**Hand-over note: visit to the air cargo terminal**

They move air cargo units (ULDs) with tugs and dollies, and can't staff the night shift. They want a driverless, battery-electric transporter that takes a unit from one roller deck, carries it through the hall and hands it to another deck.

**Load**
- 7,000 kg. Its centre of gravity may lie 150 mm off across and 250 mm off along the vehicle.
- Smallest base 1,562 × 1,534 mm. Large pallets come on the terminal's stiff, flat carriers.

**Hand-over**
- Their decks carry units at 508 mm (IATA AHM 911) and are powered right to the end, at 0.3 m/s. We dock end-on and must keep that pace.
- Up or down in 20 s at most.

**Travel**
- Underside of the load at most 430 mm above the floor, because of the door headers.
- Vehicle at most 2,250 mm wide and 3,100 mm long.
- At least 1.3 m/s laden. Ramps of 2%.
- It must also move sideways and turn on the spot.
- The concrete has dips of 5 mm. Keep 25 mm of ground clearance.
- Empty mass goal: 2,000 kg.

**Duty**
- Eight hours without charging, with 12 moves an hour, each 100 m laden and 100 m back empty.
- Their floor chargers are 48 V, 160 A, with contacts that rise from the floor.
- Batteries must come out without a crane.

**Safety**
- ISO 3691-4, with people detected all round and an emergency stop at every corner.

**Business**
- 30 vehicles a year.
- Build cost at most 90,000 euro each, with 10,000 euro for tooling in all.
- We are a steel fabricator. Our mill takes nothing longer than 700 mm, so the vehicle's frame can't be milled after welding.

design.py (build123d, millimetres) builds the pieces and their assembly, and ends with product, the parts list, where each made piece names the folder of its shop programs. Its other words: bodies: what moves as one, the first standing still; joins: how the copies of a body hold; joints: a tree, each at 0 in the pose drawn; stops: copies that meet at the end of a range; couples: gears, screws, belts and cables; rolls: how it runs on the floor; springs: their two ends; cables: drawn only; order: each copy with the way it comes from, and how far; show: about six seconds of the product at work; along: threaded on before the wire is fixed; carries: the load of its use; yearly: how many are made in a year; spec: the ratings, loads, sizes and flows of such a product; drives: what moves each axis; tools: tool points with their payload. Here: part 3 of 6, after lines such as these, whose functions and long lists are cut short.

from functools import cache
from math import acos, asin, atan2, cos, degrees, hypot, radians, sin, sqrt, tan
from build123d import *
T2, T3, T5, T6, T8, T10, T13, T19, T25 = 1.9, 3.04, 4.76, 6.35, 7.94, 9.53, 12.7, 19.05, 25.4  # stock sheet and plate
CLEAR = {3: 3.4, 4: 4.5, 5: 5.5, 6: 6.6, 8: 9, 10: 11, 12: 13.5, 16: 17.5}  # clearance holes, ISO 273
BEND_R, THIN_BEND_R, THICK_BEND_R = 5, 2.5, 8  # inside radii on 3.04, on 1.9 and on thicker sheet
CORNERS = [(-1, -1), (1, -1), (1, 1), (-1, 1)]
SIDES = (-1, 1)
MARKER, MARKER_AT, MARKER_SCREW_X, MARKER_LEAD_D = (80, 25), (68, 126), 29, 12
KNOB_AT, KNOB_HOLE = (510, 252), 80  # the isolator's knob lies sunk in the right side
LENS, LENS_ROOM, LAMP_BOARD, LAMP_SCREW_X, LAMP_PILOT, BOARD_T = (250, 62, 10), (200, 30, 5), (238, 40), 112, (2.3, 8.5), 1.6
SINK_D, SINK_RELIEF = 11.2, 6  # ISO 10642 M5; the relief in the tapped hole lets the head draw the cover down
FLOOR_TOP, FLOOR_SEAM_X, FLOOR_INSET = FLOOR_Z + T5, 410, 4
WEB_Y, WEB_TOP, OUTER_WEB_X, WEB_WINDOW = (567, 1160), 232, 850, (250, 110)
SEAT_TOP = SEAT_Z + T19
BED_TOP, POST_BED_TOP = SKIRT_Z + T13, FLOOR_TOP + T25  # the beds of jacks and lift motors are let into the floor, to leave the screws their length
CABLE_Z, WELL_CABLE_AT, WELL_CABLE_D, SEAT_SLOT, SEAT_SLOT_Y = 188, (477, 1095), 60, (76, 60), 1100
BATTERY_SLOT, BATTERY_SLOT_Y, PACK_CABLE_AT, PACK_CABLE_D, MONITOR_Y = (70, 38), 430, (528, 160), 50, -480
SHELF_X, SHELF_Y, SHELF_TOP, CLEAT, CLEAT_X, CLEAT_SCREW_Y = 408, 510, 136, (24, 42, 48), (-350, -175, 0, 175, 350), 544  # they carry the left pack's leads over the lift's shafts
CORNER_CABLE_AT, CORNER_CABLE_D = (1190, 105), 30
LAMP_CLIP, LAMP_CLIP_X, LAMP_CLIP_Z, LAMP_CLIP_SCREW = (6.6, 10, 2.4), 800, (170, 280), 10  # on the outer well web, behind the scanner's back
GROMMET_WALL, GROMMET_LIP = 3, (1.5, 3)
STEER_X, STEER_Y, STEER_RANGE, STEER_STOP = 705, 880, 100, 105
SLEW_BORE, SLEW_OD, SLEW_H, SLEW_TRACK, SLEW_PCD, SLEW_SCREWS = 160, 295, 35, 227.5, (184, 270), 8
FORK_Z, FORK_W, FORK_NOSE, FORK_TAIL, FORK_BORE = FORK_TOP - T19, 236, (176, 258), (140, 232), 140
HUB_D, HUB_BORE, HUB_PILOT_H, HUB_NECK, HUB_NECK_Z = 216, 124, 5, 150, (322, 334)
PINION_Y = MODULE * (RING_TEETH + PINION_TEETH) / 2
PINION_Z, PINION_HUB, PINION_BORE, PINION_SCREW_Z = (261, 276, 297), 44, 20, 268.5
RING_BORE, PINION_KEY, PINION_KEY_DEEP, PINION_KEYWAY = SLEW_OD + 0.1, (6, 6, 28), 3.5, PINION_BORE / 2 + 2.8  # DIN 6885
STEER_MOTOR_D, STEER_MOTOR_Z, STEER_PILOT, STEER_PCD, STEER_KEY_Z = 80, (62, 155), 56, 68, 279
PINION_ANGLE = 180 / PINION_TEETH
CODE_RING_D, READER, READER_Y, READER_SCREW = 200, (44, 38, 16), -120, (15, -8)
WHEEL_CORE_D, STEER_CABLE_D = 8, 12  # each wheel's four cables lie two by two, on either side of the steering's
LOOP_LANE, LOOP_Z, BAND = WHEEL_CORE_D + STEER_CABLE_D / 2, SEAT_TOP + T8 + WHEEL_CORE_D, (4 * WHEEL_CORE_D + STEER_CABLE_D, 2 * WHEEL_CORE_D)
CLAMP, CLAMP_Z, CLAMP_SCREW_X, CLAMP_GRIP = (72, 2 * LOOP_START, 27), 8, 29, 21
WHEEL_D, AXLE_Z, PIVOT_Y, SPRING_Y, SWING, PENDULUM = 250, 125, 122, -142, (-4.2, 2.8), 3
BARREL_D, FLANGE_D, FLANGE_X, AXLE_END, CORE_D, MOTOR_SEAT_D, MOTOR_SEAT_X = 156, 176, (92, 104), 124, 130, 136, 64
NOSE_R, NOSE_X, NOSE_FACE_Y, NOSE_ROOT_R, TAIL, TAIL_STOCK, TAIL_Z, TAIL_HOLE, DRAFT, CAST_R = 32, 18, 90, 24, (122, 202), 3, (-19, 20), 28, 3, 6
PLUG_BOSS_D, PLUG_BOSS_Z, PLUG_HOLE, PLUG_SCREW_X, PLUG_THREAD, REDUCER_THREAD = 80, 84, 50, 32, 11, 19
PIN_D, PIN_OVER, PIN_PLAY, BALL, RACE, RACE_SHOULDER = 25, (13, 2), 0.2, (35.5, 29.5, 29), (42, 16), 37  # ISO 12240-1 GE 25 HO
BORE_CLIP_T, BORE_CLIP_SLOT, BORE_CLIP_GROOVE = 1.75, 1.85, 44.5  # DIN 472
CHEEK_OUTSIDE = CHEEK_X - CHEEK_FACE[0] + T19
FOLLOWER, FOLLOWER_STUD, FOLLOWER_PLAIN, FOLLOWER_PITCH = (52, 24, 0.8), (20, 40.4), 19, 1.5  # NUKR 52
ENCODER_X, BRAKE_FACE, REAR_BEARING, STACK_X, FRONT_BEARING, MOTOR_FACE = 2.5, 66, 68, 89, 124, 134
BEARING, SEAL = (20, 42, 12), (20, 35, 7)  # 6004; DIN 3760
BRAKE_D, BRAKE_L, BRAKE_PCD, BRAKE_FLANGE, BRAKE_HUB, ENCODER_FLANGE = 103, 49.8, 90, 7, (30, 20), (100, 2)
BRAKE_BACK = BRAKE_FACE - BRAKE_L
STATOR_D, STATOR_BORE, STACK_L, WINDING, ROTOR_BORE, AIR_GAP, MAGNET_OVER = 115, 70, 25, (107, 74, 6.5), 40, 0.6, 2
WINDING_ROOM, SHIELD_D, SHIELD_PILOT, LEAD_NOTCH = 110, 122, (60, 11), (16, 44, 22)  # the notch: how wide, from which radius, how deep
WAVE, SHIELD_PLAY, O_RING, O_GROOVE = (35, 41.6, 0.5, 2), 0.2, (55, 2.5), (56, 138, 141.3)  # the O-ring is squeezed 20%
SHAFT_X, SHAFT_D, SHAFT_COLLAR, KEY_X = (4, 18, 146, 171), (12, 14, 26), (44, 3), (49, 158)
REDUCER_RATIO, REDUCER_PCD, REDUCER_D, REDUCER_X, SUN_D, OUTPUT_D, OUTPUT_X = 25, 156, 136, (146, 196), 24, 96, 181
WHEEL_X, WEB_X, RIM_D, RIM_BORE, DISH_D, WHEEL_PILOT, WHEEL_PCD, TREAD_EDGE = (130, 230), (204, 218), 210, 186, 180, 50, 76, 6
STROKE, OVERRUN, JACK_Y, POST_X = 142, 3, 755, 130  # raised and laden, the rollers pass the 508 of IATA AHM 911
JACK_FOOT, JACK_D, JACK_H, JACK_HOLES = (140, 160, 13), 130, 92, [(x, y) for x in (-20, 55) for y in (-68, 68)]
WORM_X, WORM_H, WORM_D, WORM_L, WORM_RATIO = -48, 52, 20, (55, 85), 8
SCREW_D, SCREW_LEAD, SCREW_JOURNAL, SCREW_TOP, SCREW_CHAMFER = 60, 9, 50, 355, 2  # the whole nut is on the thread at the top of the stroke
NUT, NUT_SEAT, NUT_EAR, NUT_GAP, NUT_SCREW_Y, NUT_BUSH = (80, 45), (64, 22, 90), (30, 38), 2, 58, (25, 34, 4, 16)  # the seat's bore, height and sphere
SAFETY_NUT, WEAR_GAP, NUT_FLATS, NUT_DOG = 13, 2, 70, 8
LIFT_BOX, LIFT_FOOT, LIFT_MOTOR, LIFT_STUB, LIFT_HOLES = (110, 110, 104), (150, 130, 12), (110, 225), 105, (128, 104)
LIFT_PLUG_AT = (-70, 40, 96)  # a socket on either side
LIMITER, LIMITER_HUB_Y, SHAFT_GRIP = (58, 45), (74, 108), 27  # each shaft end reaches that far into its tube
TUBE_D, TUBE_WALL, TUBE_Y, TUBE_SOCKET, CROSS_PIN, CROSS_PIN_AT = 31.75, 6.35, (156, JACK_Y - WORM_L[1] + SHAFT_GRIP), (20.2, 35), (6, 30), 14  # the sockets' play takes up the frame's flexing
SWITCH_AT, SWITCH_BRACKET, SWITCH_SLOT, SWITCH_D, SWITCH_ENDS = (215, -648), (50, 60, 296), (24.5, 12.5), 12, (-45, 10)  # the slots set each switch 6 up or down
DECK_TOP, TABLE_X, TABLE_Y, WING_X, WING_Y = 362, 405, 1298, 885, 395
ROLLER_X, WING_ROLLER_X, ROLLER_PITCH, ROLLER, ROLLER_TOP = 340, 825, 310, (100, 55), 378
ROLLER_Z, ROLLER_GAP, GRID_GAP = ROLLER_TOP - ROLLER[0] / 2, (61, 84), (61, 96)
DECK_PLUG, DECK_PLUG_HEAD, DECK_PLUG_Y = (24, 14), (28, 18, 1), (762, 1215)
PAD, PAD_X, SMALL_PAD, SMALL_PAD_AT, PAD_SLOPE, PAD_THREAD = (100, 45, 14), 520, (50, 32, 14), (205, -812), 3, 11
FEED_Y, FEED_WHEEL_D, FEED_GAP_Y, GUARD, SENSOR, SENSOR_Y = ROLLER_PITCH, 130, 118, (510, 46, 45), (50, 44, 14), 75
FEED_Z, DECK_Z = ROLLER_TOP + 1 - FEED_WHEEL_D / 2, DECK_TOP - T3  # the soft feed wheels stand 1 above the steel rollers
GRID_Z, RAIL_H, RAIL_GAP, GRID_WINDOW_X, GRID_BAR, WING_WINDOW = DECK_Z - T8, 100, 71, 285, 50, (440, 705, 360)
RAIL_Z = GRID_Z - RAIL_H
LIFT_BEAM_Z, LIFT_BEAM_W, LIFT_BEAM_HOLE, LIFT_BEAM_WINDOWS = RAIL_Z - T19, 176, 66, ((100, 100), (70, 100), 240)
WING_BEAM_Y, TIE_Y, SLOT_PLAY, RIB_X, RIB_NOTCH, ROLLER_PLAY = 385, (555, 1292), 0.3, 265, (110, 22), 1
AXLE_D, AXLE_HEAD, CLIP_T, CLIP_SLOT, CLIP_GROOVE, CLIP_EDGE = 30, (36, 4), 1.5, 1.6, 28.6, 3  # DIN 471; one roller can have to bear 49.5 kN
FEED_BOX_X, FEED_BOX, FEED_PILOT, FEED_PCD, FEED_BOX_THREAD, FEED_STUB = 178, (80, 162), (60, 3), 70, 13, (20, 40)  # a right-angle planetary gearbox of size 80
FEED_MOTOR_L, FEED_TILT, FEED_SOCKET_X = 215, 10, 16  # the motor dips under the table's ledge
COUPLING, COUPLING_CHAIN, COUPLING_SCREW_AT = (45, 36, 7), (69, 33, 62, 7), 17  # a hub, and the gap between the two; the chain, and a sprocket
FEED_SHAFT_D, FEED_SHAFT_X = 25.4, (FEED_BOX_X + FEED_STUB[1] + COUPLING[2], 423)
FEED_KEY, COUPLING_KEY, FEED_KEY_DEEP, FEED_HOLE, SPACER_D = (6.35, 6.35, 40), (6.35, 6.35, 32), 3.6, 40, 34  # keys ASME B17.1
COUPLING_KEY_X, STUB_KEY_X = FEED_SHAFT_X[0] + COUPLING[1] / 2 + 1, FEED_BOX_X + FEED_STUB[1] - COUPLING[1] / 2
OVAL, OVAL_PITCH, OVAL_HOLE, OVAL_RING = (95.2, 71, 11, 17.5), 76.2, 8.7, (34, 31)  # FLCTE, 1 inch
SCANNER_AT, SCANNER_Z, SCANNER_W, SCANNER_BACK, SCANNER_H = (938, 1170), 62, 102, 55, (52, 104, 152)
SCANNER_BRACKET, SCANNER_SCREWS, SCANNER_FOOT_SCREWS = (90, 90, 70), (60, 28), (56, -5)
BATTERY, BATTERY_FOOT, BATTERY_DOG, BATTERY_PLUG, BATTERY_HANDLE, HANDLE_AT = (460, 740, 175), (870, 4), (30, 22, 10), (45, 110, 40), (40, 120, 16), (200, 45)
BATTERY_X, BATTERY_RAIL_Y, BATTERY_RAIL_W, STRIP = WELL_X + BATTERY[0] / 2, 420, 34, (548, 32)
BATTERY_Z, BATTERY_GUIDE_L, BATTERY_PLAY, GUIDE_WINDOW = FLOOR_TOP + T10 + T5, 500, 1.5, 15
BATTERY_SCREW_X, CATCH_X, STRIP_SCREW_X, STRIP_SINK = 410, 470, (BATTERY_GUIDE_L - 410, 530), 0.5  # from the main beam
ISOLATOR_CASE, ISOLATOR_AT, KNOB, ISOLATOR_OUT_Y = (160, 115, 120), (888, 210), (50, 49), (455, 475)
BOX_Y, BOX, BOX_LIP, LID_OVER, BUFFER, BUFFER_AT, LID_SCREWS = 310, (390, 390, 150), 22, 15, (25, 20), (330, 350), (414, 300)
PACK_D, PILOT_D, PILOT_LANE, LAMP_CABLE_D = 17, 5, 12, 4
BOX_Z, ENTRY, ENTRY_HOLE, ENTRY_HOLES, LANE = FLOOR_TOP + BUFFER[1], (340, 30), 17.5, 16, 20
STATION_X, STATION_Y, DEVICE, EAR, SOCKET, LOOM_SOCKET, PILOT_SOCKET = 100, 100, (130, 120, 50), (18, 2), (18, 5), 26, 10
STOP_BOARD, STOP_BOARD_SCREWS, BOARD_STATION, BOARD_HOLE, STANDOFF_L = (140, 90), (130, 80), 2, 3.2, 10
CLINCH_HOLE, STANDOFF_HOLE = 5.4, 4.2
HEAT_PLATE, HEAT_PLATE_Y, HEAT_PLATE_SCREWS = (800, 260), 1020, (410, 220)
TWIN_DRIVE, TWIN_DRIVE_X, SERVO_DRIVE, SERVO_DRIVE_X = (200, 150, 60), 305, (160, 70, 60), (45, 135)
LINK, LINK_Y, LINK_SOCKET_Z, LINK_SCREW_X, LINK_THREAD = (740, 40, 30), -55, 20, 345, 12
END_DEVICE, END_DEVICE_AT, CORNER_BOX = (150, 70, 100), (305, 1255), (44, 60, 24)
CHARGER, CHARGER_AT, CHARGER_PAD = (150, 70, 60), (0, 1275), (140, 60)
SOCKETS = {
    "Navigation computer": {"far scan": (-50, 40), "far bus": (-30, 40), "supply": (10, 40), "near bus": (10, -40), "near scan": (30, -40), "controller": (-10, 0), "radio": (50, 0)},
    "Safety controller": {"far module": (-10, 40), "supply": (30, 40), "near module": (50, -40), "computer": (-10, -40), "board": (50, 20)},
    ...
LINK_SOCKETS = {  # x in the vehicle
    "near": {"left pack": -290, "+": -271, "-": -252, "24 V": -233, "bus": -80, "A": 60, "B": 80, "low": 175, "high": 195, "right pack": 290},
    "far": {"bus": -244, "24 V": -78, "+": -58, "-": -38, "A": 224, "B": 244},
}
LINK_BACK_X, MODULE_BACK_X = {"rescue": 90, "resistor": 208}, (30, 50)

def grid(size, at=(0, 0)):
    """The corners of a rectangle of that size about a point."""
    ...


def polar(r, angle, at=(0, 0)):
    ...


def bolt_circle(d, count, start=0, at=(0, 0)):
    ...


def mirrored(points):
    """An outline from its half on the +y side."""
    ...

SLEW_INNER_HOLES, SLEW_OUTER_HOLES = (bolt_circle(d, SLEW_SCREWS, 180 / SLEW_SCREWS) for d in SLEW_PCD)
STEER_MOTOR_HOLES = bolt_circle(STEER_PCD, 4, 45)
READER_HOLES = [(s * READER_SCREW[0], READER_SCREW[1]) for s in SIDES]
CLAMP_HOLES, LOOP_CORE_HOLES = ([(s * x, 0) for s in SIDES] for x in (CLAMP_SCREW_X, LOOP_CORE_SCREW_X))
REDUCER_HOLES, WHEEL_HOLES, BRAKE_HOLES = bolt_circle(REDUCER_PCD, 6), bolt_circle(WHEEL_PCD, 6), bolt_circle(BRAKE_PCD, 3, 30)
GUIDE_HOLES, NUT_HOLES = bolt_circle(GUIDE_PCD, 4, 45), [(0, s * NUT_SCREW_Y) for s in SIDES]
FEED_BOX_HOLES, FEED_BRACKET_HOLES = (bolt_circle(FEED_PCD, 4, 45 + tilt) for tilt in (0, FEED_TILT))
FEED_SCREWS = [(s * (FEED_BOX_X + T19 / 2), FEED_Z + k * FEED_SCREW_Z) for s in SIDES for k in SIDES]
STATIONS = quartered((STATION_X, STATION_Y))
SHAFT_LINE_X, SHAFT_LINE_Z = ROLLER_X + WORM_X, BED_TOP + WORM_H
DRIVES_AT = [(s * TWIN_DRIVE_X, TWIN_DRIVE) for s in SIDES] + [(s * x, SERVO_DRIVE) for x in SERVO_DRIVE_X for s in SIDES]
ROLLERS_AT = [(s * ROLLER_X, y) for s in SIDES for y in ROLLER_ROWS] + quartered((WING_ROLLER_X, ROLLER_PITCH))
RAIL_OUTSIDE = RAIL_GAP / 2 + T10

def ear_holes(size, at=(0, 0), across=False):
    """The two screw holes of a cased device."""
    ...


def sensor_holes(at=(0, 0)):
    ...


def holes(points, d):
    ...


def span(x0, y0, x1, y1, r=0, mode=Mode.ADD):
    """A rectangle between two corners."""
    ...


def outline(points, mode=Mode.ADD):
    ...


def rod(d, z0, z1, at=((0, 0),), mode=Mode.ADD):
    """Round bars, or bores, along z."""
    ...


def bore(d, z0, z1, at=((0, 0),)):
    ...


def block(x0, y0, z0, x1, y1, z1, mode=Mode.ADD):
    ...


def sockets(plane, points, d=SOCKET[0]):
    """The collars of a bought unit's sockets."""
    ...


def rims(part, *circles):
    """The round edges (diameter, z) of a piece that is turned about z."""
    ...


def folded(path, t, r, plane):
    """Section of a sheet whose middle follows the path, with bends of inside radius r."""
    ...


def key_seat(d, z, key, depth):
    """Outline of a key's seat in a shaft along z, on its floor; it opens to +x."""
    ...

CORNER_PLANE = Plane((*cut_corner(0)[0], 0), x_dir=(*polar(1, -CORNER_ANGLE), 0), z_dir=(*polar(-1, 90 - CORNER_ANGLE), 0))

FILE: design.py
# ---------------------------------------------------------------- electrics


ENTRY_WALLS = [Plane((u * (BOX[0] / 2 - T2), v * (BOX[1] / 2 - T2), CABLE_Z - BOX_Z), x_dir=(-v, u, 0), z_dir=(u, v, 0)) for u, v in ((0, -1), (1, 0), (0, 1))]


@cache
def make_box_tray():
    x, y, top, edge = (BOX[0] - T2) / 2, (BOX[1] - T2) / 2, BOX[2] - T2 / 2, THIN_BEND_R + T2
    with BuildPart() as tray:
        extrude(folded([(-x - BOX_LIP, top), (-x, top), (-x, T2 / 2), (x, T2 / 2), (x, top), (x + BOX_LIP, top)], T2, THIN_BEND_R, Plane.XZ), amount=BOX[1] / 2 - edge, both=True)
        extrude(folded([(-y, BOX[2] - 1), (-y, T2 / 2), (y, T2 / 2), (y, BOX[2] - 1)], T2, THIN_BEND_R, Plane.YZ), amount=BOX[0] / 2 - edge, both=True)
        bore(CLEAR[6], 0, T2, grid(BUFFER_AT))
        bore(CLINCH_HOLE, 0, T2, [p for at in STATIONS for p in ear_holes(DEVICE, at)])
        bore(STANDOFF_HOLE, 0, T2, grid(STOP_BOARD_SCREWS, STATIONS[BOARD_STATION]))
        for wall in ENTRY_WALLS:
            with BuildSketch(wall):
                SlotOverall(*ENTRY)
            extrude(amount=T2, mode=Mode.SUBTRACT)
        bore(CLINCH_HOLE, BOX[2] - T2, BOX[2], grid(LID_SCREWS))
    return tray.part


@cache
def make_box_lid():
    """It has no opening, and overhangs the walls where the cables go in."""
    with BuildPart() as lid:
        with BuildSketch():
            RectangleRounded(BOX[0] + 2 * BOX_LIP, BOX[1] + 2 * LID_OVER, 5)
            holes(grid(LID_SCREWS), CLEAR[4])
        extrude(amount=T2)
    return lid.part


@cache
def make_heat_plate():
    with BuildPart() as plate:
        with BuildSketch():
            RectangleRounded(*HEAT_PLATE, 8)
            holes(grid(HEAT_PLATE_SCREWS), CLEAR[5])
            holes([p for x, size in DRIVES_AT for p in ear_holes(size, (x, 0), True)], 4)
        extrude(amount=T6)
    return plate.part


@cache
def make_stop_board():
    with BuildPart() as board:
        with BuildSketch():
            Rectangle(*STOP_BOARD)
            holes(grid(STOP_BOARD_SCREWS), BOARD_HOLE)
        extrude(amount=BOARD_T)
    return board.part


# ---------------------------------------------------------------- standard parts

SOCKET_KEY = {3: 2.5, 4: 3, 5: 4, 6: 5, 8: 6, 10: 8, 12: 10}
CAP_HEAD = {3: 5.5, 4: 7, 5: 8.5, 6: 10, 8: 13, 10: 16, 12: 18}  # ISO 4762
BUTTON_HEAD = {3: (5.7, 1.65, 2), 4: (7.6, 2.2, 2.5), 5: (9.5, 2.75, 3), 6: (10.5, 3.3, 4)}  # ISO 7380: across, high, key
HEX_HEAD = {8: (13, 5.3), 12: (18, 7.5), 16: (24, 10)}  # ISO 4017


def hex_socket(key, top, deep):
    with BuildSketch(Plane.XY.offset(top - deep)) as socket:
        RegularPolygon(key / 2, 6, major_radius=False)
    return socket.sketch


@cache
def make_cap_screw(d, length):
    with BuildPart() as screw:
        rod(CAP_HEAD[d], 0, d)
        rod(d, -length, 0)
        chamfer(rims(screw, (CAP_HEAD[d], d), (d, -length)), 0.1 * d)
        extrude(hex_socket(SOCKET_KEY[d], d, 0.55 * d), amount=d, mode=Mode.SUBTRACT)
    return screw.part


@cache
def make_button_screw(d, length):
    across, high, key = BUTTON_HEAD[d]
    with BuildPart() as screw:
        with BuildSketch(Plane.XZ):
            with BuildLine():
                Polyline((0.62 * key, high), (0, high), (0, -length), (0.4 * d, -length), (d / 2, 0.1 * d - length), (d / 2, 0), (across / 2, 0), (across / 2, 0.15 * high))
                RadiusArc((across / 2, 0.15 * high), (0.62 * key, high), -0.55 * across)
            make_face()
        revolve(axis=Axis.Z)
        extrude(hex_socket(key, high, 0.6 * high), amount=high, mode=Mode.SUBTRACT)
    return screw.part


@cache
def make_hex_bolt(d, length):
    across, high = HEX_HEAD[d]
    with BuildPart() as bolt:
        extrude(hex_socket(across, 0, 0), amount=high)
        rod(d, -length, 0)
    return bolt.part


@cache
def make_sunk_screw(length, d=5, head=SINK_D):
    """ISO 10642."""
    with BuildPart() as screw:
        with BuildSketch(Plane.XZ):
            outline([(0, 0), (head / 2, 0), (d / 2, (d - head) / 2), (d / 2, 0.1 * d - length), (0.4 * d, -length), (0, -length)])
        revolve(axis=Axis.Z)
        extrude(hex_socket(BUTTON_HEAD[d][2], 0, 0.44 * d), amount=3, mode=Mode.SUBTRACT)
    return screw.part


@cache
def make_nut(d, across, high):
    with BuildPart() as nut:
        extrude(hex_socket(across, 0, 0), amount=high)
        bore(d, 0, high)
    return nut.part


@cache
def make_clinch_nut():
    with BuildPart() as nut:
        rod(7.9, 0, 2)
        rod(CLINCH_HOLE, -0.9, 0)
        bore(4, -0.9, 2)
    return nut.part


@cache
def make_o_ring():
    with BuildPart() as ring:
        Torus(sum(O_RING) / 2, O_RING[1] / 2)
    return ring.part


@cache
def make_wave_washer():
    inside, outside, t, high = WAVE
    wavy = lambda d: Edge.make_spline([(*polar(d / 2, a), (high - t) / 2 * (1 + cos(radians(3 * a)))) for a in range(0, 360, 10)], periodic=True)
    with BuildPart() as washer:
        extrude(Face.make_surface_from_curves(wavy(inside), wavy(outside)), amount=t, dir=(0, 0, 1))
    return washer.part


@cache
def make_tapping_screw():
    with BuildPart() as screw:
        rod(5.5, 0, 2.4)
        fillet(rims(screw, (5.5, 2.4)), 1.2)
        rod(2.9, -9.5, 0)
    return screw.part


@cache
def make_set_screw():
    with BuildPart() as screw:  # ISO 4026 M6 x 12
        rod(6, -12, 0)
        chamfer(rims(screw, (6, -12)), 0.6)
        extrude(hex_socket(3, 0, 3), amount=3, mode=Mode.SUBTRACT)
    return screw.part


@cache
def make_ring(inside, outside, height):
    """A washer, bush, bearing ring, seal or spring block."""
    with BuildPart() as ring:
        rod(outside, 0, height)
        bore(inside, 0, height)
    return ring.part


@cache
def make_key(width, height, length):
    with BuildPart() as key:
        with BuildSketch():
            SlotOverall(length, width)
        extrude(amount=height)
    return key.part


@cache
def make_circlip():
    """DIN 471, as it sits in its groove."""
    lug, back, gap = 5, 3.5, 5
    inner, across = CLIP_GROOVE / 2, gap / 2 + 2
    with BuildPart() as clip:
        with BuildSketch() as flat:
            with Locations((0, 0.2 * back)):
                Circle(inner + 0.8 * back)
            with Locations(*[(s * across, -0.6 * inner) for s in SIDES]):
                Rectangle(4, inner + lug, align=(Align.CENTER, Align.MAX))
            Circle(inner + lug, mode=Mode.INTERSECT)
            Circle(inner, mode=Mode.SUBTRACT)
            Rectangle(gap, inner + 2 * lug, align=(Align.CENTER, Align.MAX), mode=Mode.SUBTRACT)
            fillet(flat.vertices(), 0.15 * back)
            holes([(s * across, -sqrt((inner + lug - 2) ** 2 - across**2)) for s in SIDES], 2)  # for the pliers
        extrude(amount=CLIP_T)
    return clip.part


@cache
def make_cross_pin():
    """ISO 8752, from z = 0 down."""
    d, length = CROSS_PIN
    with BuildPart() as pin:
        rod(d, -length, 0)
        chamfer(pin.edges().filter_by(GeomType.CIRCLE), 1.3, 0.6)
        bore(d - 2.4, -length, 0)
        block(-0.36, -d, -length, 0.36, 0, 0, Mode.SUBTRACT)
    return pin.part


@cache
def make_shaft_seal():
    """DIN 3760 A; the side with the spring faces the oil at +z."""
    r, room, w = SEAL[0] / 2, (SEAL[1] - SEAL[0]) / 2, SEAL[2]
    case = [(0.93, 0), (1, 0.1), (1, 0.9), (0.93, 1), (0.76, 1), (0.72, 0.95), (0.72, 0.28)]
    lip = [(0.3, 0.28), (0.25, 0.42), (0.3, 0.56), (0.3, 0.76), (0.36, 0.8), (0.36, 0.88), (0.3, 0.95), (0.23, 0.95), (0, 0.72), (0.205, 0.28), (0.22, 0)]
    with BuildPart() as seal:
        with BuildSketch(Plane.XZ):
            outline([(r + a * room, b * w) for a, b in case] + [(r + a * w, b * w) for a, b in lip])
            with Locations((r + 0.34 * w, 0.66 * w)):
                Circle(0.07 * w)  # garter spring
        revolve(axis=Axis.Z)
    return seal.part


@cache
def make_bore_circlip():
    """DIN 472, as it sits in its groove."""
    lug, back, gap = 5.9, 4.1, 7.1
    outer, across = BORE_CLIP_GROOVE / 2, gap / 2 + 2.5
    with BuildPart() as clip:
        with BuildSketch():
            Circle(outer)
            holes([(0, -0.2 * back)], 2 * outer - 1.6 * back)
            span(-across - 2.5, -outer, across + 2.5, lug - outer)
            Circle(outer, mode=Mode.INTERSECT)
            span(-gap / 2, -outer, gap / 2, 0, mode=Mode.SUBTRACT)
            holes([(s * across, -sqrt((outer - lug / 2) ** 2 - across**2)) for s in SIDES], 2.5)  # for the pliers
        extrude(amount=BORE_CLIP_T)
    return clip.part


@cache
def make_pivot_ball():
    with BuildPart() as ball:
        Sphere(BALL[0] / 2)
        rod(BALL[1], -BALL[2] / 2, BALL[2] / 2)
        bore(PIN_D, -BALL[0], BALL[0])
    return ball.part


@cache
def make_pivot_race():
    with BuildPart() as race:
        rod(RACE[0], -RACE[1] / 2, RACE[1] / 2)
        chamfer(race.edges().filter_by(GeomType.CIRCLE), 0.6)
        Sphere(BALL[0] / 2 + 0.03, mode=Mode.SUBTRACT)
    return race.part


@cache
def make_follower_stud():
    """Its collar bears at z = 0."""
    _, width, side = FOLLOWER
    with BuildPart() as stud:
        rod(FOLLOWER_STUD[0], -FOLLOWER_STUD[1], 0)
        rod(31, 0, width + 2 * side)
        rod(40, 4.1, width + 2 * side - 4.1)  # its two rows of rollers
        extrude(hex_socket(10, width + 2 * side, 8), amount=8, mode=Mode.SUBTRACT)
    return stud.part


@cache
def make_follower_roller():
    d, width, side = FOLLOWER
    with BuildPart() as roller:
        rod(d, side, side + width)
        chamfer(roller.edges().filter_by(GeomType.CIRCLE), 1)
        bore(31.1, side, side + width)
        bore(40.1, 4, width + 2 * side - 4)
    return roller.part


@cache
def make_cable_clamp():
    """Its two halves are drawn as one."""
    with BuildPart() as clamp:
        with BuildSketch():
            RectangleRounded(CLAMP[0], CLAMP[1], 2)
        extrude(amount=CLAMP[2])
        bore(CLEAR[5], 0, CLAMP_GRIP, CLAMP_HOLES)
        bore(9, CLAMP_GRIP, CLAMP[2], CLAMP_HOLES)
        with BuildSketch(Plane((0, 0, LOOP_Z - HUB_NECK_Z[1] - CLAMP_Z), x_dir=(1, 0, 0), z_dir=(0, 1, 0))):
            Rectangle(2 * LOOP_LANE, STEER_CABLE_D + 0.2)
            with Locations(*[(s * LOOP_LANE, 0) for s in SIDES]):
                RectangleRounded(BAND[1] + 0.2, BAND[1] + 0.2, WHEEL_CORE_D / 2)
        extrude(amount=CLAMP[1], both=True, mode=Mode.SUBTRACT)
    return clamp.part


@cache
def make_lead_cleat():
    """Drawn on the shelf; its two halves are drawn as one."""
    (width, length, high), (y, z) = CLEAT, PACK_CABLE_AT
    with BuildPart() as cleat:
        with BuildSketch():
            span(-width / 2, SHELF_Y, width / 2, SHELF_Y + length, 3)
            holes([(0, CLEAT_SCREW_Y)], CLEAR[5])
        extrude(amount=high)
        with Locations(Plane.YZ):
            bore(PACK_D + 0.2, -width, width, [(y, level - SHELF_TOP) for level in PACK_LEADS_Z])
            bore(PILOT_D + 0.2, -width, width, [(y - PILOT_LANE, z - SHELF_TOP)])
    return cleat.part


@cache
def make_lamp_clip():
    """A P-clip; its cable runs along y."""
    d, width, thick = LAMP_CLIP
    with BuildPart() as clip:
        with BuildSketch(Plane.XZ):
            with Locations((0, d / 2)):
                Circle(d / 2)
            span(0, 0, LAMP_CLIP_SCREW + width / 2, thick)
            holes([(0, d / 2)], LAMP_CABLE_D + 0.2)
        extrude(amount=width / 2, both=True)
        bore(CLEAR[4], 0, thick, [(LAMP_CLIP_SCREW, 0)])
    return clip.part


@cache
def make_nut_bush():
    """Rubber on a steel sleeve; its flange bears on the lift beam at z = 0, and the sleeve on the nut's ear."""
    d, flange, thick, sleeve = NUT_BUSH
    with BuildPart() as bush:
        rod(sleeve, -T19 - NUT_GAP, 0)
        rod(d, -T19, 0)
        rod(flange, 0, thick)
        bore(12.5, -T19 - NUT_GAP, thick)
    return bush.part


@cache
def make_deck_plug():
    with BuildPart() as plug:
        with BuildSketch():
            SlotOverall(*DECK_PLUG)
        extrude(amount=-2 * T3)
        with BuildSketch():
            RectangleRounded(DECK_PLUG_HEAD[0], DECK_PLUG_HEAD[1], 6)
        extrude(amount=DECK_PLUG_HEAD[2])
    return plug.part


@cache
def make_standoff():
    """Self-clinching, M3; z = 0 is the sheet's far face."""
    with BuildPart() as standoff:
        rod(STANDOFF_HOLE, 0, STANDOFF_L)
        bore(3, 0, STANDOFF_L)
    return standoff.part


@cache
def make_buffer():
    with BuildPart() as buffer:
        rod(BUFFER[0], 0, BUFFER[1])
        rod(6, -6, 0)
        bore(6, BUFFER[1] - 8, BUFFER[1])
    return buffer.part


@cache
def make_grommet(length, width, t):
    """Lines a round or oblong cable hole in a plate that lies between z = 0 and t."""
    over, thick = GROMMET_LIP
    with BuildPart() as grommet:
        for grow, z0, z1, mode in ((0, 0, t, Mode.ADD), (over, -thick, 0, Mode.ADD), (over, t, t + thick, Mode.ADD), (-GROMMET_WALL, -thick, t + thick, Mode.SUBTRACT)):
            with BuildSketch(Plane.XY.offset(z0)):
                if length > width:
                    SlotOverall(length + 2 * grow, width + 2 * grow)
                else:
                    Circle(width / 2 + grow)
            extrude(amount=z1 - z0, mode=mode)
    return grommet.part


@cache
def make_entry_plate():
    """A membrane shuts each hole or grips its cable; they are not drawn."""
    with BuildPart() as plate:
        add(make_grommet(*ENTRY, T2))
        with BuildSketch():
            SlotOverall(*ENTRY)
            with GridLocations(LANE, 0, ENTRY_HOLES, 1):
                Circle(ENTRY_HOLE / 2, mode=Mode.SUBTRACT)
        extrude(amount=T2)
    return plate.part


# ---------------------------------------------------------------- bought units


@cache
def make_slewing_outer_ring():
    with BuildPart() as ring:
        rod(SLEW_OD, 0, SLEW_H)
        bore(SLEW_TRACK + 0.2, 0, SLEW_H)
        with Locations((0, 0, SLEW_H / 2)):
            Torus(SLEW_TRACK / 2, 8.05, mode=Mode.SUBTRACT)
        chamfer(rims(ring, (SLEW_OD, 0), (SLEW_OD, SLEW_H)), 1.5)
        bore(12, 0, SLEW_H, SLEW_OUTER_HOLES)
    return ring.part


@cache
def make_slewing_inner_ring():
    with BuildPart() as ring:
        rod(SLEW_TRACK - 0.2, 0, SLEW_H)
        with Locations((0, 0, SLEW_H / 2)):
            Torus(SLEW_TRACK / 2, 8)  # the row of balls
        bore(SLEW_BORE, 0, SLEW_H)
        chamfer(rims(ring, (SLEW_BORE, 0), (SLEW_BORE, SLEW_H)), 1.5)
        bore(12, 0, SLEW_H, SLEW_INNER_HOLES)
    return ring.part

@cache
def make_steering_gearmotor():
    with BuildPart() as case:
        rod(STEER_MOTOR_D, STEER_MOTOR_Z[1], FORK_Z)
        rod(STEER_MOTOR_D - 4, *STEER_MOTOR_Z)
        chamfer(rims(case, (STEER_MOTOR_D - 4, STEER_MOTOR_Z[0])), 4)
        rod(STEER_PILOT, FORK_Z, FORK_Z + 4)
        block(-12, -60, STEER_MOTOR_Z[1] - 16, 12, -30, STEER_MOTOR_Z[1] + 10)  # plug
        bore(25.1, FORK_Z - 35, FORK_Z + 4)
        bore(35.1, FORK_Z - 45, FORK_Z - 35)
        bore(6, FORK_Z - 14, FORK_Z, STEER_MOTOR_HOLES)
    return case.part


@cache
def make_steering_output():
    with BuildPart() as shaft:
        rod(35, FORK_Z - 44.9, FORK_Z - 35.1)
        rod(25, FORK_Z - 35.1, PINION_Z[0])
        rod(PINION_BORE - 0.02, PINION_Z[0], PINION_Z[2] - 2)
        extrude(key_seat(PINION_BORE, STEER_KEY_Z, PINION_KEY, PINION_KEY_DEEP), amount=5, mode=Mode.SUBTRACT)
    return shaft.part


@cache
def make_angle_reader():
    with BuildPart() as reader:
        with BuildSketch():
            RectangleRounded(READER[0], READER[1], 3)
            with Locations(*READER_HOLES):
                SlotOverall(CLEAR[5] + 3, CLEAR[5], rotation=90, mode=Mode.SUBTRACT)  # sets the gap to the ring
        extrude(amount=READER[2])
    return reader.part


@cache
def make_axle_plug():
    with BuildPart() as plug:
        rod(PLUG_BOSS_D - 4, 0, 4)
        rod(PLUG_HOLE - 2, -7, 0)
        rod(LOOM_SOCKET, 4, 14, [(s * LOOP_LANE, 0) for s in SIDES])
        bore(CLEAR[4], 0, 4, [(s * PLUG_SCREW_X, 0) for s in SIDES])
    return plug.part


@cache
def make_stator():
    with BuildPart() as stator:
        rod(WINDING[0], -WINDING[2], STACK_L + WINDING[2])
        bore(WINDING[1], -WINDING[2], STACK_L + WINDING[2])
        chamfer(stator.edges().filter_by(GeomType.CIRCLE), 2)
        rod(STATOR_D, 0, STACK_L)
        bore(STATOR_BORE, 0, STACK_L)
    return stator.part


@cache
def make_brake():
    """It bears on its flange at z = 0 and rises along +z."""
    with BuildPart() as brake:
        rod(BRAKE_D, 0, BRAKE_L)
        bore(BRAKE_D, BRAKE_FLANGE, BRAKE_FLANGE + 7.2)  # the disc runs here
        rod(9, 0, BRAKE_L, [(x, -y) for x, y in BRAKE_HOLES])
        bore(BRAKE_HUB[0] + 1, 0, BRAKE_L)
        bore(5.3, 0, BRAKE_L, [(x, -y) for x, y in BRAKE_HOLES])
    return brake.part


@cache
def make_brake_disc():
    with BuildPart() as disc:
        rod(76, 0.1, 7.1)
        rod(BRAKE_HUB[0], 0, BRAKE_HUB[1])
        bore(SHAFT_D[1], 0, BRAKE_HUB[1])
        block(0, -2.5, 0, SHAFT_D[1] / 2 + 2.3, 2.5, BRAKE_HUB[1], Mode.SUBTRACT)
    return disc.part


@cache
def make_encoder():
    with BuildPart() as encoder:
        rod(ENCODER_FLANGE[0], BRAKE_BACK - ENCODER_FLANGE[1], BRAKE_BACK)
        rod(48, ENCODER_X, BRAKE_BACK)
        bore(31, ENCODER_X + 1, BRAKE_BACK)
        bore(CLEAR[5], 0, BRAKE_BACK, BRAKE_HOLES)
    return encoder.part


@cache
def make_reducer_case():
    with BuildPart() as case:
        rod(FLANGE_D, MOTOR_FACE, REDUCER_X[0])
        rod(REDUCER_D, *REDUCER_X)
        chamfer(rims(case, (REDUCER_D, REDUCER_X[1])), 4)
        bore(SHIELD_PILOT[0], MOTOR_FACE, MOTOR_FACE + SHIELD_PILOT[1] + 0.5)
        chamfer(rims(case, (SHIELD_PILOT[0], MOTOR_FACE)), 1)  # leads the O-ring in
        bore(SUN_D + 0.2, MOTOR_FACE, OUTPUT_X)
        bore(OUTPUT_D + 20.1, OUTPUT_X, OUTPUT_X + 10)
        bore(OUTPUT_D + 0.1, OUTPUT_X, REDUCER_X[1])
        bore(CLEAR[8], MOTOR_FACE, REDUCER_X[0], REDUCER_HOLES)
    return case.part


@cache
def make_reducer_sun():
    with BuildPart() as sun:
        rod(SUN_D, SHAFT_X[2], OUTPUT_X + 8)
        bore(SHAFT_D[1], SHAFT_X[2], SHAFT_X[3] + 1)
        block(0, -2.5, SHAFT_X[2], SHAFT_D[1] / 2 + 2.3, 2.5, SHAFT_X[3], Mode.SUBTRACT)
    return sun.part


@cache
def make_reducer_output():
    with BuildPart() as output:
        rod(OUTPUT_D + 20, OUTPUT_X + 0.1, OUTPUT_X + 9.9)  # its taper roller bearings
        rod(OUTPUT_D, OUTPUT_X + 0.1, WEB_X[0])
        rod(WHEEL_PILOT - 0.05, WEB_X[0], WEB_X[0] + 6)
        bore(10, WEB_X[0] - 20, WEB_X[0], WHEEL_HOLES)
        bore(SUN_D + 0.1, OUTPUT_X, OUTPUT_X + 8.1)  # the sun runs among the carrier's planets
    return output.part


@cache
def make_jack_case():
    with BuildPart() as case:
        with BuildSketch():
            RectangleRounded(JACK_FOOT[0], JACK_FOOT[1], 10)
            holes(JACK_HOLES, CLEAR[12])
        extrude(amount=JACK_FOOT[2])
        rod(JACK_D - 10, 0, JACK_H - 8)
        rod(JACK_D - 40, 0, JACK_H)
        with Locations(Plane((WORM_X, 0, WORM_H), z_dir=(0, 1, 0))):
            rod(60, -WORM_L[0], WORM_L[0])
            bore(WORM_D + 0.1, -WORM_L[0], WORM_L[0])
            bore(30.1, -30, 30)
        bore(SCREW_JOURNAL + 0.1, 20, JACK_H)
        bore(66.1, WORM_H - 15, WORM_H + 15)
    return case.part


@cache
def make_jack_worm():
    with BuildPart() as worm:
        rod(WORM_D - 0.03, -WORM_L[1], WORM_L[1])
        rod(30, -29.9, 29.9)
        with Locations(*[(0, 0, s * (JACK_Y - TUBE_Y[1] + CROSS_PIN_AT)) for s in SIDES]):
            Cylinder(CROSS_PIN[0] / 2, WORM_D, rotation=(0, 90, 0), mode=Mode.SUBTRACT)
    return worm.part


@cache
def make_jack_screw():
    with BuildPart() as screw:
        rod(SCREW_JOURNAL, 20.1, JACK_H + 1)
        rod(SCREW_D, JACK_H + 1, SCREW_TOP - BED_TOP)
        chamfer(rims(screw, (SCREW_D, SCREW_TOP - BED_TOP)), SCREW_CHAMFER)
        rod(65.9, WORM_H - 14.9, WORM_H + 14.9)  # worm wheel
    return screw.part


NUT_FOOT, NUT_BALL_Z = -NUT_SEAT[1] - NUT[1], sqrt(NUT_SEAT[2] ** 2 - (SCREW_D / 2) ** 2) - NUT_SEAT[1]


def nut_dogs(z):
    """The safety nut's two dogs lie against flats on the load nut."""
    with BuildSketch(Plane.XY.offset(z)) as dogs:
        Circle(NUT[0] / 2)
        Rectangle(NUT[0], NUT_FLATS, mode=Mode.SUBTRACT)
    return dogs.sketch


@cache
def make_jack_nut():
    """The lift beam's underside is z = 0."""
    rim = NUT_BALL_Z - sqrt(NUT_SEAT[2] ** 2 - (NUT[0] / 2) ** 2)
    with BuildPart() as nut:
        rod(NUT[0], NUT_FOOT, rim + 1)
        with Locations((0, 0, NUT_BALL_Z)):
            Sphere(NUT_SEAT[2], mode=Mode.SUBTRACT)
        with BuildSketch(Plane.XY.offset(-NUT_GAP)):
            SlotOverall(2 * NUT_SCREW_Y + NUT_EAR[0], NUT_EAR[0], rotation=90)
            holes([(0, 0)], NUT[0])
            holes(NUT_HOLES, 12)
        extrude(amount=-NUT_EAR[1])
        bore(NUT[0] + 6, rim, 0)
        bore(SCREW_D + 0.1, NUT_FOOT, 0)
        extrude(nut_dogs(NUT_FOOT), amount=NUT_DOG, mode=Mode.SUBTRACT)
    return nut.part


@cache
def make_nut_seat():
    """Both its faces are lined with PTFE."""
    with BuildPart() as seat:
        rod(NUT[0], -NUT[1], 0)
        with Locations((0, 0, NUT_BALL_Z)):
            Sphere(NUT_SEAT[2], mode=Mode.INTERSECT)
        bore(NUT_SEAT[0], -NUT[1], 0)
    return seat.part


@cache
def make_safety_nut():
    """It runs without load; the gap above it shows the load nut's wear."""
    top = NUT_FOOT - WEAR_GAP
    with BuildPart() as nut:
        rod(NUT[0], top - SAFETY_NUT, top)
        bore(SCREW_D + 0.1, top - SAFETY_NUT, top)
        extrude(nut_dogs(top), amount=NUT_DOG)
    return nut.part


@cache
def make_torque_limiter():
    """Its hub is pinned on the gearmotor's shaft end, and its stub in the tube."""
    start, end = LIMITER_HUB_Y
    with BuildPart() as limiter:
        rod(TUBE_D, start, end)
        rod(LIMITER[0], end, end + LIMITER[1])
        chamfer(rims(limiter, (LIMITER[0], end), (LIMITER[0], end + LIMITER[1])), 2)
        rod(WORM_D - 0.03, end, TUBE_Y[0] + SHAFT_GRIP)
        bore(WORM_D, start, end)
        with Locations(*[(0, 0, z + CROSS_PIN_AT) for z in (start, TUBE_Y[0])]):
            Cylinder(CROSS_PIN[0] / 2, TUBE_D, rotation=(0, 90, 0), mode=Mode.SUBTRACT)
    return limiter.part


@cache
def make_lift_gearmotor():
    with BuildPart() as case:
        with BuildSketch():
            RectangleRounded(LIFT_FOOT[0], LIFT_FOOT[1], 8)
            holes(grid(LIFT_HOLES), CLEAR[10])
        extrude(amount=LIFT_FOOT[2])
        with BuildSketch():
            RectangleRounded(LIFT_BOX[0], LIFT_BOX[1], 12)
        extrude(amount=LIFT_BOX[2])
        with Locations(Plane((-LIFT_BOX[0] / 2, 0, WORM_H + 4), z_dir=(-1, 0, 0))):
            rod(LIFT_MOTOR[0] - 26, 0, 30)
            rod(LIFT_MOTOR[0], 30, LIFT_MOTOR[1])
        x, y, z = LIFT_PLUG_AT
        block(x - 14, SOCKET[1] - y, z - 14, x + 14, y - SOCKET[1], z + 16)
        for s in SIDES:
            sockets(Plane((x, s * (y - SOCKET[1]), z), z_dir=(0, s, 0)), [(0, 0)], LOOM_SOCKET)
        with Locations(Plane((0, 0, WORM_H), z_dir=(0, 1, 0))):
            bore(WORM_D + 0.1, -LIFT_BOX[1], LIFT_BOX[1])
            bore(40.1, -20, 20)
    return case.part


@cache
def make_lift_output():
    with BuildPart() as shaft:
        rod(WORM_D - 0.03, -LIFT_STUB, LIFT_STUB)
        rod(40, -19.9, 19.9)
        with Locations(*[(0, 0, s * (LIMITER_HUB_Y[0] + CROSS_PIN_AT)) for s in SIDES]):
            Cylinder(CROSS_PIN[0] / 2, WORM_D, rotation=(0, 90, 0), mode=Mode.SUBTRACT)
    return shaft.part


@cache
def make_limit_switch():
    with BuildPart() as switch:
        rod(SWITCH_D, *SWITCH_ENDS)
    return switch.part


@cache
def make_roller():
    with BuildPart() as roller:
        rod(ROLLER[0], -ROLLER[1] / 2, ROLLER[1] / 2)
        chamfer(roller.edges().filter_by(GeomType.CIRCLE), 1.5)
        bore(35.1, -ROLLER[1] / 2, ROLLER[1] / 2)
        bore(45.1, -20, 20)
    return roller.part


@cache
def make_roller_sleeve():
    with BuildPart() as sleeve:
        rod(35, (ROLLER_PLAY - RAIL_GAP) / 2, (RAIL_GAP - ROLLER_PLAY) / 2)
        rod(45, -19.9, 19.9)  # the two needle bearings
        bore(AXLE_D, -RAIL_GAP / 2, RAIL_GAP / 2)
    return sleeve.part


@cache
def make_feed_wheel():
    with BuildPart() as wheel:
        rod(FEED_WHEEL_D, -ROLLER[1] / 2, ROLLER[1] / 2)
        chamfer(wheel.edges().filter_by(GeomType.CIRCLE), 2)
        bore(FEED_SHAFT_D + 0.02, -RAIL_GAP, RAIL_GAP)
        block(0, -FEED_KEY[0] / 2, -RAIL_GAP, FEED_SHAFT_D / 2 + 3, FEED_KEY[0] / 2, RAIL_GAP, Mode.SUBTRACT)
    return wheel.part


@cache
def make_flange_unit():
    length, width, thick, high = OVAL
    ear, ears = (length - OVAL_PITCH) / 2, [(s * OVAL_PITCH / 2, 0) for s in SIDES]
    tangent = degrees(acos((width / 2 - ear) / (OVAL_PITCH / 2)))
    with BuildPart() as unit:
        with BuildSketch():
            Circle(width / 2)
            with Locations(*ears):
                Circle(ear)
            half = [polar(ear, tangent, ears[1]), polar(width / 2, tangent)]
            outline(mirrored(half + [(-x, y) for x, y in reversed(half)]))
            holes(ears, OVAL_HOLE)
        extrude(amount=thick)
        rod(60, 0, high)
        bore(OVAL_RING[0] + 0.1, 0, high)
        bore(44.1, 3, 15)
    return unit.part


@cache
def make_flange_insert():
    with BuildPart() as ring:
        rod(OVAL_RING[0], 1, 1 + OVAL_RING[1])
        rod(44, 3.1, 14.9)
        bore(FEED_SHAFT_D, 0, 2 * OVAL_RING[1])
    return ring.part


FEED_MOTOR_Z, FEED_MOTOR_END = FEED_BOX_X - FEED_BOX[1] + FEED_BOX[0] / 2, FEED_BOX[0] / 2 + FEED_MOTOR_L


@cache
def make_feed_gearmotor():
    """The gearbox, about its shaft: a bevel stage, to which the motor comes along x, and two planetary stages."""
    half = FEED_BOX[0] / 2
    with BuildPart() as case:
        block(-half, -half, FEED_MOTOR_Z - half, half, half, FEED_MOTOR_Z + half)
        fillet(case.edges().filter_by(Axis.X), 6)
        rod(FEED_BOX[0] - 0.2, FEED_MOTOR_Z + half, FEED_BOX_X)
        rod(FEED_PILOT[0], FEED_BOX_X, FEED_BOX_X + FEED_PILOT[1])
        bore(25.1, FEED_BOX_X - 35, FEED_BOX_X + FEED_PILOT[1])
        bore(35.1, FEED_BOX_X - 45, FEED_BOX_X - 35)
        bore(6, FEED_BOX_X - FEED_BOX_THREAD, FEED_BOX_X, FEED_BOX_HOLES)
    return case.part


@cache
def make_feed_motor():
    half = FEED_BOX[0] / 2
    with BuildPart() as motor:
        block(half, -half, FEED_MOTOR_Z - half, FEED_MOTOR_END, half, FEED_MOTOR_Z + half)
        fillet(motor.edges().filter_by(Axis.X), 10)
        sockets(Plane.YZ.offset(FEED_MOTOR_END), [(0, FEED_MOTOR_Z + s * FEED_SOCKET_X) for s in SIDES])
    return motor.part


@cache
def make_feed_output():
    with BuildPart() as shaft:
        rod(35, FEED_BOX_X - 44.9, FEED_BOX_X - 35.1)
        rod(25, FEED_BOX_X - 35.1, FEED_BOX_X + FEED_STUB[1] - COUPLING[1])
        rod(FEED_STUB[0], FEED_BOX_X, FEED_BOX_X + FEED_STUB[1])
        extrude(key_seat(FEED_STUB[0], STUB_KEY_X, PINION_KEY, PINION_KEY_DEEP), amount=5, mode=Mode.SUBTRACT)
    return shaft.part


@cache
def make_coupling_half(d, key, keyway, chain=False):
    """A hub from its sprocket's face at z = 0; the duplex chain round both sprockets is drawn as a ring on one of them."""
    (hub, length, gap), (chain_d, chain_w, sprocket, thick) = COUPLING, COUPLING_CHAIN
    with BuildPart() as half:
        if chain:
            rod(chain_d, -(chain_w + gap) / 2, (chain_w - gap) / 2)
            bore(sprocket, -chain_w, chain_w)
        rod(sprocket, 0, thick)
        rod(hub, 0, length)
        bore(d + 0.02, 0, length)
        block(0, -key / 2, 0, d / 2 + keyway, key / 2, length, Mode.SUBTRACT)
        with Locations(Plane((0, 0, COUPLING_SCREW_AT), z_dir=(-1, 0, 0))):
            bore(6, 0, hub / 2)
    return half.part


@cache
def make_load_sensor():
    with BuildPart() as sensor:
        with BuildSketch():
            RectangleRounded(SENSOR[0], SENSOR[1], 3)
            holes(sensor_holes(), CLEAR[4])
        extrude(amount=SENSOR[2])
        bore(8, SENSOR[2] - 5, SENSOR[2], sensor_holes())
    return sensor.part


def scanner_plan(z):
    with BuildSketch(Plane.XY.offset(z)) as plan:
        Circle(SCANNER_W / 2)
        span(-SCANNER_BACK, -SCANNER_W / 2, 0, SCANNER_W / 2)
    return plan.sketch


@cache
def make_scanner_base():
    with BuildPart() as base:
        extrude(scanner_plan(0), amount=SCANNER_H[0])
        chamfer(base.edges().group_by(Axis.Z)[0], 4)
        with Locations(Plane((-SCANNER_BACK, 0, 0), x_dir=(0, 1, 0), z_dir=(1, 0, 0))):
            bore(5, 0, 10, [(s * SCANNER_SCREWS[0] / 2, SCANNER_SCREWS[1]) for s in SIDES])
    return base.part


@cache
def make_scanner_head():
    low, neck, top = SCANNER_H
    with BuildPart() as head:
        extrude(scanner_plan(low), amount=neck - low - 14)
        with Locations((0, 0, (neck + top) / 2 - 11)):
            Cone(36, 45, top - neck + 6)  # optics
        rod(SCANNER_W - 8, top - 8, top)
        block(SCANNER_W / 2 - 3, -14, low + 12, SCANNER_W / 2, 14, low + 28, Mode.SUBTRACT)  # display
    return head.part


@cache
def make_stop_body():
    with BuildPart() as body:
        rod(29.5, 0, 11)
        fillet(rims(body, (29.5, 11)), 1.2)
        rod(22, -13, 0)
        bore(18.3, 5, 11)
    return body.part


@cache
def make_stop_head():
    with BuildPart() as head:
        rod(30, 20, 39)
        fillet(rims(head, (30, 39)), 9.5)
        fillet(rims(head, (30, 20)), 1.5)
        rod(18, 10.2, 21)
    return head.part


@cache
def make_stop_nut():
    with BuildPart() as nut:
        rod(29, -8, -2)
        bore(2.9, -8, -2, bolt_circle(29, 12))
        bore(22, -8, -2)
    return nut.part


@cache
def make_stop_contacts():
    with BuildPart() as contacts:
        block(-14.75, -14.75, -19, 14.75, 14.75, -13)
        for s in SIDES:
            block(s * 0.15, -19, -47, s * 9.85, 19, -19)
    return contacts.part


@cache
def make_marker_lamp():
    with BuildPart() as lamp:
        with BuildSketch():
            SlotOverall(*MARKER)
        extrude(amount=6)
        chamfer(lamp.edges().group_by(Axis.Z)[-1], 2)
        for d, low in ((CLEAR[4], 0), (8.5, 3)):
            bore(d, low, 6, [(s * MARKER_SCREW_X, 0) for s in SIDES])
    return lamp.part


@cache
def make_battery():
    """Its front, with two handles and its plug, faces +x; its back meets the main beam."""
    front, (dog_l, dog_w, dog_h), (out, wide, thick) = BATTERY[0] / 2, BATTERY_DOG, BATTERY_HANDLE
    with BuildPart() as battery:
        with BuildSketch():
            RectangleRounded(BATTERY[0], BATTERY[1], 10)
        extrude(amount=BATTERY[2])
        chamfer(battery.edges().group_by(Axis.Z)[-1], 4)
        with BuildSketch():
            RectangleRounded(BATTERY[0], BATTERY_FOOT[0], 8)
            holes([(BATTERY_SCREW_X - front, s * BATTERY_RAIL_Y) for s in SIDES], CLEAR[8])
        extrude(amount=BATTERY_FOOT[1])
        for s in SIDES:
            block(-front, s * (BATTERY_RAIL_Y + 7), 0, dog_l - front, s * (BATTERY_RAIL_Y + 7 - dog_w), BATTERY_FOOT[1] + dog_h)
        with BuildSketch(Plane.XY.offset(HANDLE_AT[1])):
            with Locations(*[(front, s * HANDLE_AT[0]) for s in SIDES]):
                RectangleRounded(2 * (out + thick), wide + 2 * thick, thick + 4)
                RectangleRounded(2 * out, wide, 4, mode=Mode.SUBTRACT)
        extrude(amount=thick)
        with Locations((front + BATTERY_PLUG[0] / 2, 0, PACK_CABLE_AT[1] - BATTERY_Z)):
            Box(*BATTERY_PLUG)
    return battery.part


@cache
def make_device(size, name=None, plugs=0, fins=0):
    """A cased unit with two screw ears, and on its top the sockets that go by its name; further plugs or fins face -y."""
    length, width, height = size
    with BuildPart() as device:
        with BuildSketch():
            RectangleRounded(length, width, 3)
        extrude(amount=height)
        with BuildSketch():
            RectangleRounded(length + 2 * EAR[0], width / 2, 3)
            holes(ear_holes(size), CLEAR[4])
        extrude(amount=EAR[1])
        if name:
            sockets(Plane.XY.offset(height), SOCKETS[name].values(), LOOM_SOCKET if name in ("Twin drive", "Lift drive") else SOCKET[0])
        if fins:
            with Locations((0, -width / 2, height / 2)), GridLocations((length - 10) / fins, 0, fins, 1):
                Box(4, 20, height, mode=Mode.SUBTRACT)
        if plugs:
            with Locations(Plane.XZ.offset(width / 2)):
                rod(16, 0, 10, [((k + 0.5 - plugs / 2) * length / plugs, height * f) for k in range(plugs) for f in (0.45, 0.8)])
    return device.part


TWIN_DRIVE_HOLES = [(LINK_Y, s * (LINK_SCREW_X - TWIN_DRIVE_X)) for s in SIDES]


@cache
def make_twin_drive():
    with BuildPart() as drive:
        add(make_device(TWIN_DRIVE, "Twin drive"))
        bore(5, TWIN_DRIVE[2] - LINK_THREAD, TWIN_DRIVE[2], TWIN_DRIVE_HOLES)
    return drive.part


@cache
def make_drive_link(end):
    """It is plugged on the tops of an end's six drives; its front faces -y."""
    length, width, height = LINK
    with BuildPart() as link:
        with BuildSketch():
            RectangleRounded(length, width, 3)
            holes([(s * LINK_SCREW_X, 0) for s in SIDES], CLEAR[5])
        extrude(amount=height)
        sockets(Plane.XZ.offset(width / 2), [(x if end == "far" else -x, LINK_SOCKET_Z) for x in LINK_SOCKETS[end].values()])
        sockets(Plane.XZ.offset(-width / 2 - SOCKET[1]), [(x, LINK_SOCKET_Z) for x in LINK_BACK_X.values()])
    return link.part


@cache
def make_safety_module():
    with BuildPart() as module:
        add(make_device(END_DEVICE, "Safety module", plugs=4))
        sockets(Plane.XZ.offset(-END_DEVICE[1] / 2 - SOCKET[1]), [(s * x, CORNER_CABLE_AT[1] - FLOOR_TOP) for x in MODULE_BACK_X for s in SIDES])
    return module.part


@cache
def make_charging_contacts():
    """Its pad lies flush with the floor's underside, for a collector that rises from the hall's floor."""
    with BuildPart() as contacts:
        add(make_device(CHARGER, "Charging contacts"))
        with BuildSketch():
            RectangleRounded(*CHARGER_PAD, 3)
        extrude(amount=-T6)
        for s in SIDES:  # part plus, pilot and minus
            block(s * 12, -CHARGER_PAD[1], -T6, s * 22, CHARGER_PAD[1], 2 - T6, Mode.SUBTRACT)
    return contacts.part


@cache
def make_switch_knob():
    across, high = KNOB
    with BuildPart() as knob:
        rod(across, 0, high - 24)
        with BuildSketch():
            SlotOverall(across - 2, 14)
        extrude(amount=high)
        rod(10, -10, 0)
        rod(16, -10, -5)  # captive in the switch
        with Locations((0, 0, high - 10)):
            Cylinder(4, across, rotation=(90, 0, 0), mode=Mode.SUBTRACT)  # for a padlock
    return knob.part


ISOLATOR_Y = WEB_Y[0] - T10 / 2
PACK_LEAD_X, PACK_LEADS_Z = BATTERY_X + (BATTERY[0] + BATTERY_PLUG[0]) / 2, [PACK_CABLE_AT[1] + s * LANE / 2 for s in SIDES]
KNOB_FACE = Plane((KNOB_AT[1] - ISOLATOR_AT[1], -ISOLATOR_CASE[1] / 2, ISOLATOR_Y - KNOB_AT[0]), x_dir=(1, 0, 0), z_dir=(0, -1, 0))


@cache
def make_main_switch():
    """It stands out from a well's web, with +x upward and its knob at -y."""
    _, width, height = ISOLATOR_CASE
    with BuildPart() as switch:
        add(make_device(ISOLATOR_CASE))
        sockets(Plane.XY.offset(height), [(z - ISOLATOR_AT[1], ISOLATOR_AT[0] - PACK_LEAD_X) for z in PACK_LEADS_Z])
        inward = [(PACK_CABLE_AT[0], z) for z in PACK_LEADS_Z] + [(y, CABLE_Z) for y in ISOLATOR_OUT_Y]
        sockets(Plane.XZ.offset(-width / 2 - SOCKET[1]), [(z - ISOLATOR_AT[1], ISOLATOR_Y - y) for y, z in inward])
        pilot = PACK_CABLE_AT[1] - ISOLATOR_AT[1]
        sockets(Plane.XY.offset(height), [(pilot, ISOLATOR_AT[0] - PACK_LEAD_X + PILOT_LANE)], PILOT_SOCKET)
        sockets(Plane.XZ.offset(-width / 2 - SOCKET[1]), [(pilot, ISOLATOR_Y - PACK_CABLE_AT[0] + PILOT_LANE)], PILOT_SOCKET)
        with Locations(KNOB_FACE):
            bore(10.1, -10, 0)
            bore(16.1, -10.1, -4.9)
    return switch.part


# ---------------------------------------------------------------- places

UP, DOWN = (0, 0, 1), (0, 0, -1)
ENDS = [Rot(0, 0, 180), Location()]  # the near end, the far end; drawn for the far one
HANDS = [Rot(0, 0, 180), Location()]  # left, right; drawn for the right


def frame_at(origin, z, x=None):
    return Location(Plane(origin, x_dir=x, z_dir=z))


def lying(sx, sy, z, t, at=(0, 0)):
    """A flat plate, turned over where its place is a mirror image."""
    return frame_at((sx * at[0], sy * at[1], z + t * (sx * sy < 0)), (0, 0, sx * sy), (sx, 0, 0))


def crosswise(y, t, sx=1, at=(0, 0)):
    """An upright plate across the vehicle, with its middle at y."""
    return frame_at((sx * at[0], y + sx * t / 2, at[1]), (0, -sx, 0), (sx, 0, 0))


def lengthwise(x, t, at=(0, 0)):
    """An upright plate along the vehicle, with its middle at x."""
    return frame_at((x - t / 2, *at), (1, 0, 0), (0, 1, 0))


def on_corner(sx, sy, u, z, depth):
    """A place that faces outward on a cut corner, that deep behind its face."""
    p, n = CORNER_PLANE.from_local_coords((u, z, depth)), -CORNER_PLANE.z_dir
    out = Vector(sx * n.X, sy * n.Y, 0)
    return frame_at((sx * p.X, sy * p.Y, z), out, Vector(UP).cross(out))


def within(frames, *places):
    return [frame * place for frame in frames for place in places]


def heads(points, z, way=UP):
    """Places of screws whose heads bear at z."""
    return [frame_at((x, y, z), way, (1, 0, 0)) for x, y in points]


def keyed(d, z, depth):
    return frame_at((d / 2 - depth, 0, z), (1, 0, 0), (0, 0, 1))


FLIP = Rot(180, 0, 0)
MODULES = [Location((sx * STEER_X, sy * STEER_Y, 0), (0, 0, 180 * (sy > 0))) for sx, sy in CORNERS]  # +y points to the vehicle's middle
AXLES = within(MODULES, Pos(0, 0, AXLE_Z))
HUBS = within(AXLES, *[frame_at((0, 0, 0), (s, 0, 0), (0, s, 0)) for s in SIDES])
PINIONS = within(MODULES, Pos(0, PINION_Y, 0))
PINION_TURN = Rot(0, 0, PINION_ANGLE)
PIVOTS = within(AXLES, frame_at((-CHEEK_OUTSIDE, PIVOT_Y, 0), (1, 0, 0), UP))
BALLS = within(AXLES, frame_at((0, PIVOT_Y, 0), (1, 0, 0), UP))
FOLLOWERS = within(AXLES, frame_at((0, -TAIL[1], 0), (0, -1, 0), (1, 0, 0)))
KEEPERS = within(AXLES, lengthwise(-CHEEK_OUTSIDE - T6 / 2, T6, (PIVOT_Y, 0)))
SPRINGS = within(MODULES, frame_at((0, SPRING_Y, FORK_Z), DOWN, (1, 0, 0)))
TRAYS, LOOP_CORES = (within(MODULES, Pos(0, 0, z)) for z in (SEAT_TOP, HUB_NECK_Z[1]))
JACKS = [Location((sx * ROLLER_X, sy * JACK_Y, BED_TOP), (0, 0, 180 * (sx < 0))) for sx, sy in CORNERS]
NUTS = [Pos(sx * ROLLER_X, sy * JACK_Y, LIFT_BEAM_Z) for sx, sy in CORNERS]
NUT_BUSHES = within(NUTS, *heads(NUT_HOLES, T19))
POSTS = [Pos(sx * POST_X, sy * JACK_Y, POST_BED_TOP) for sx, sy in CORNERS]
GUIDES = within(POSTS, Pos(0, 0, RAIL_Z - POST_BED_TOP))
LIFT_MOTORS = within(HANDS, Pos(SHAFT_LINE_X, 0, BED_TOP))
SHAFT_LINES = [frame_at((sx * SHAFT_LINE_X, 0, SHAFT_LINE_Z), (0, sy, 0), UP) for sx, sy in CORNERS]
SWITCHES = Pos(*SWITCH_AT, FLOOR_TOP)
ROLLERS = [frame_at((x, y, ROLLER_Z), (-x, 0, 0), (0, 1, 0)) for x, y in ROLLERS_AT]  # +z points inward
FEEDS = [frame_at((0, FEED_Y, FEED_Z), (s, 0, 0), UP) for s in SIDES]
OVALS = within(FEEDS, Pos(0, 0, ROLLER_X + RAIL_OUTSIDE) * Rot(0, 0, 90), Pos(0, 0, ROLLER_X - RAIL_OUTSIDE) * Rot(0, 0, 90) * FLIP)
FEED_BOXES = [feed * Rot(0, 0, s * (90 + FEED_TILT)) for s, feed in zip(SIDES, FEEDS)]
FEED_BOLTS = [frame_at((x, WING_BEAM_Y + T10, z), (0, 1, 0), (1, 0, 0)) for x, z in FEED_SCREWS]
MOTOR_HALVES, SHAFT_HALVES = within(FEEDS, Pos(0, 0, FEED_SHAFT_X[0] - COUPLING[2]) * FLIP), within(FEEDS, Pos(0, 0, FEED_SHAFT_X[0]))
PADS = within(HANDS, *[Pos(PAD_X, k * ROLLER_PITCH, DECK_TOP) for k in (-1, 0, 1)])
SMALL_PADS = [Pos(s * SMALL_PAD_AT[0], SMALL_PAD_AT[1], DECK_TOP) for s in SIDES]
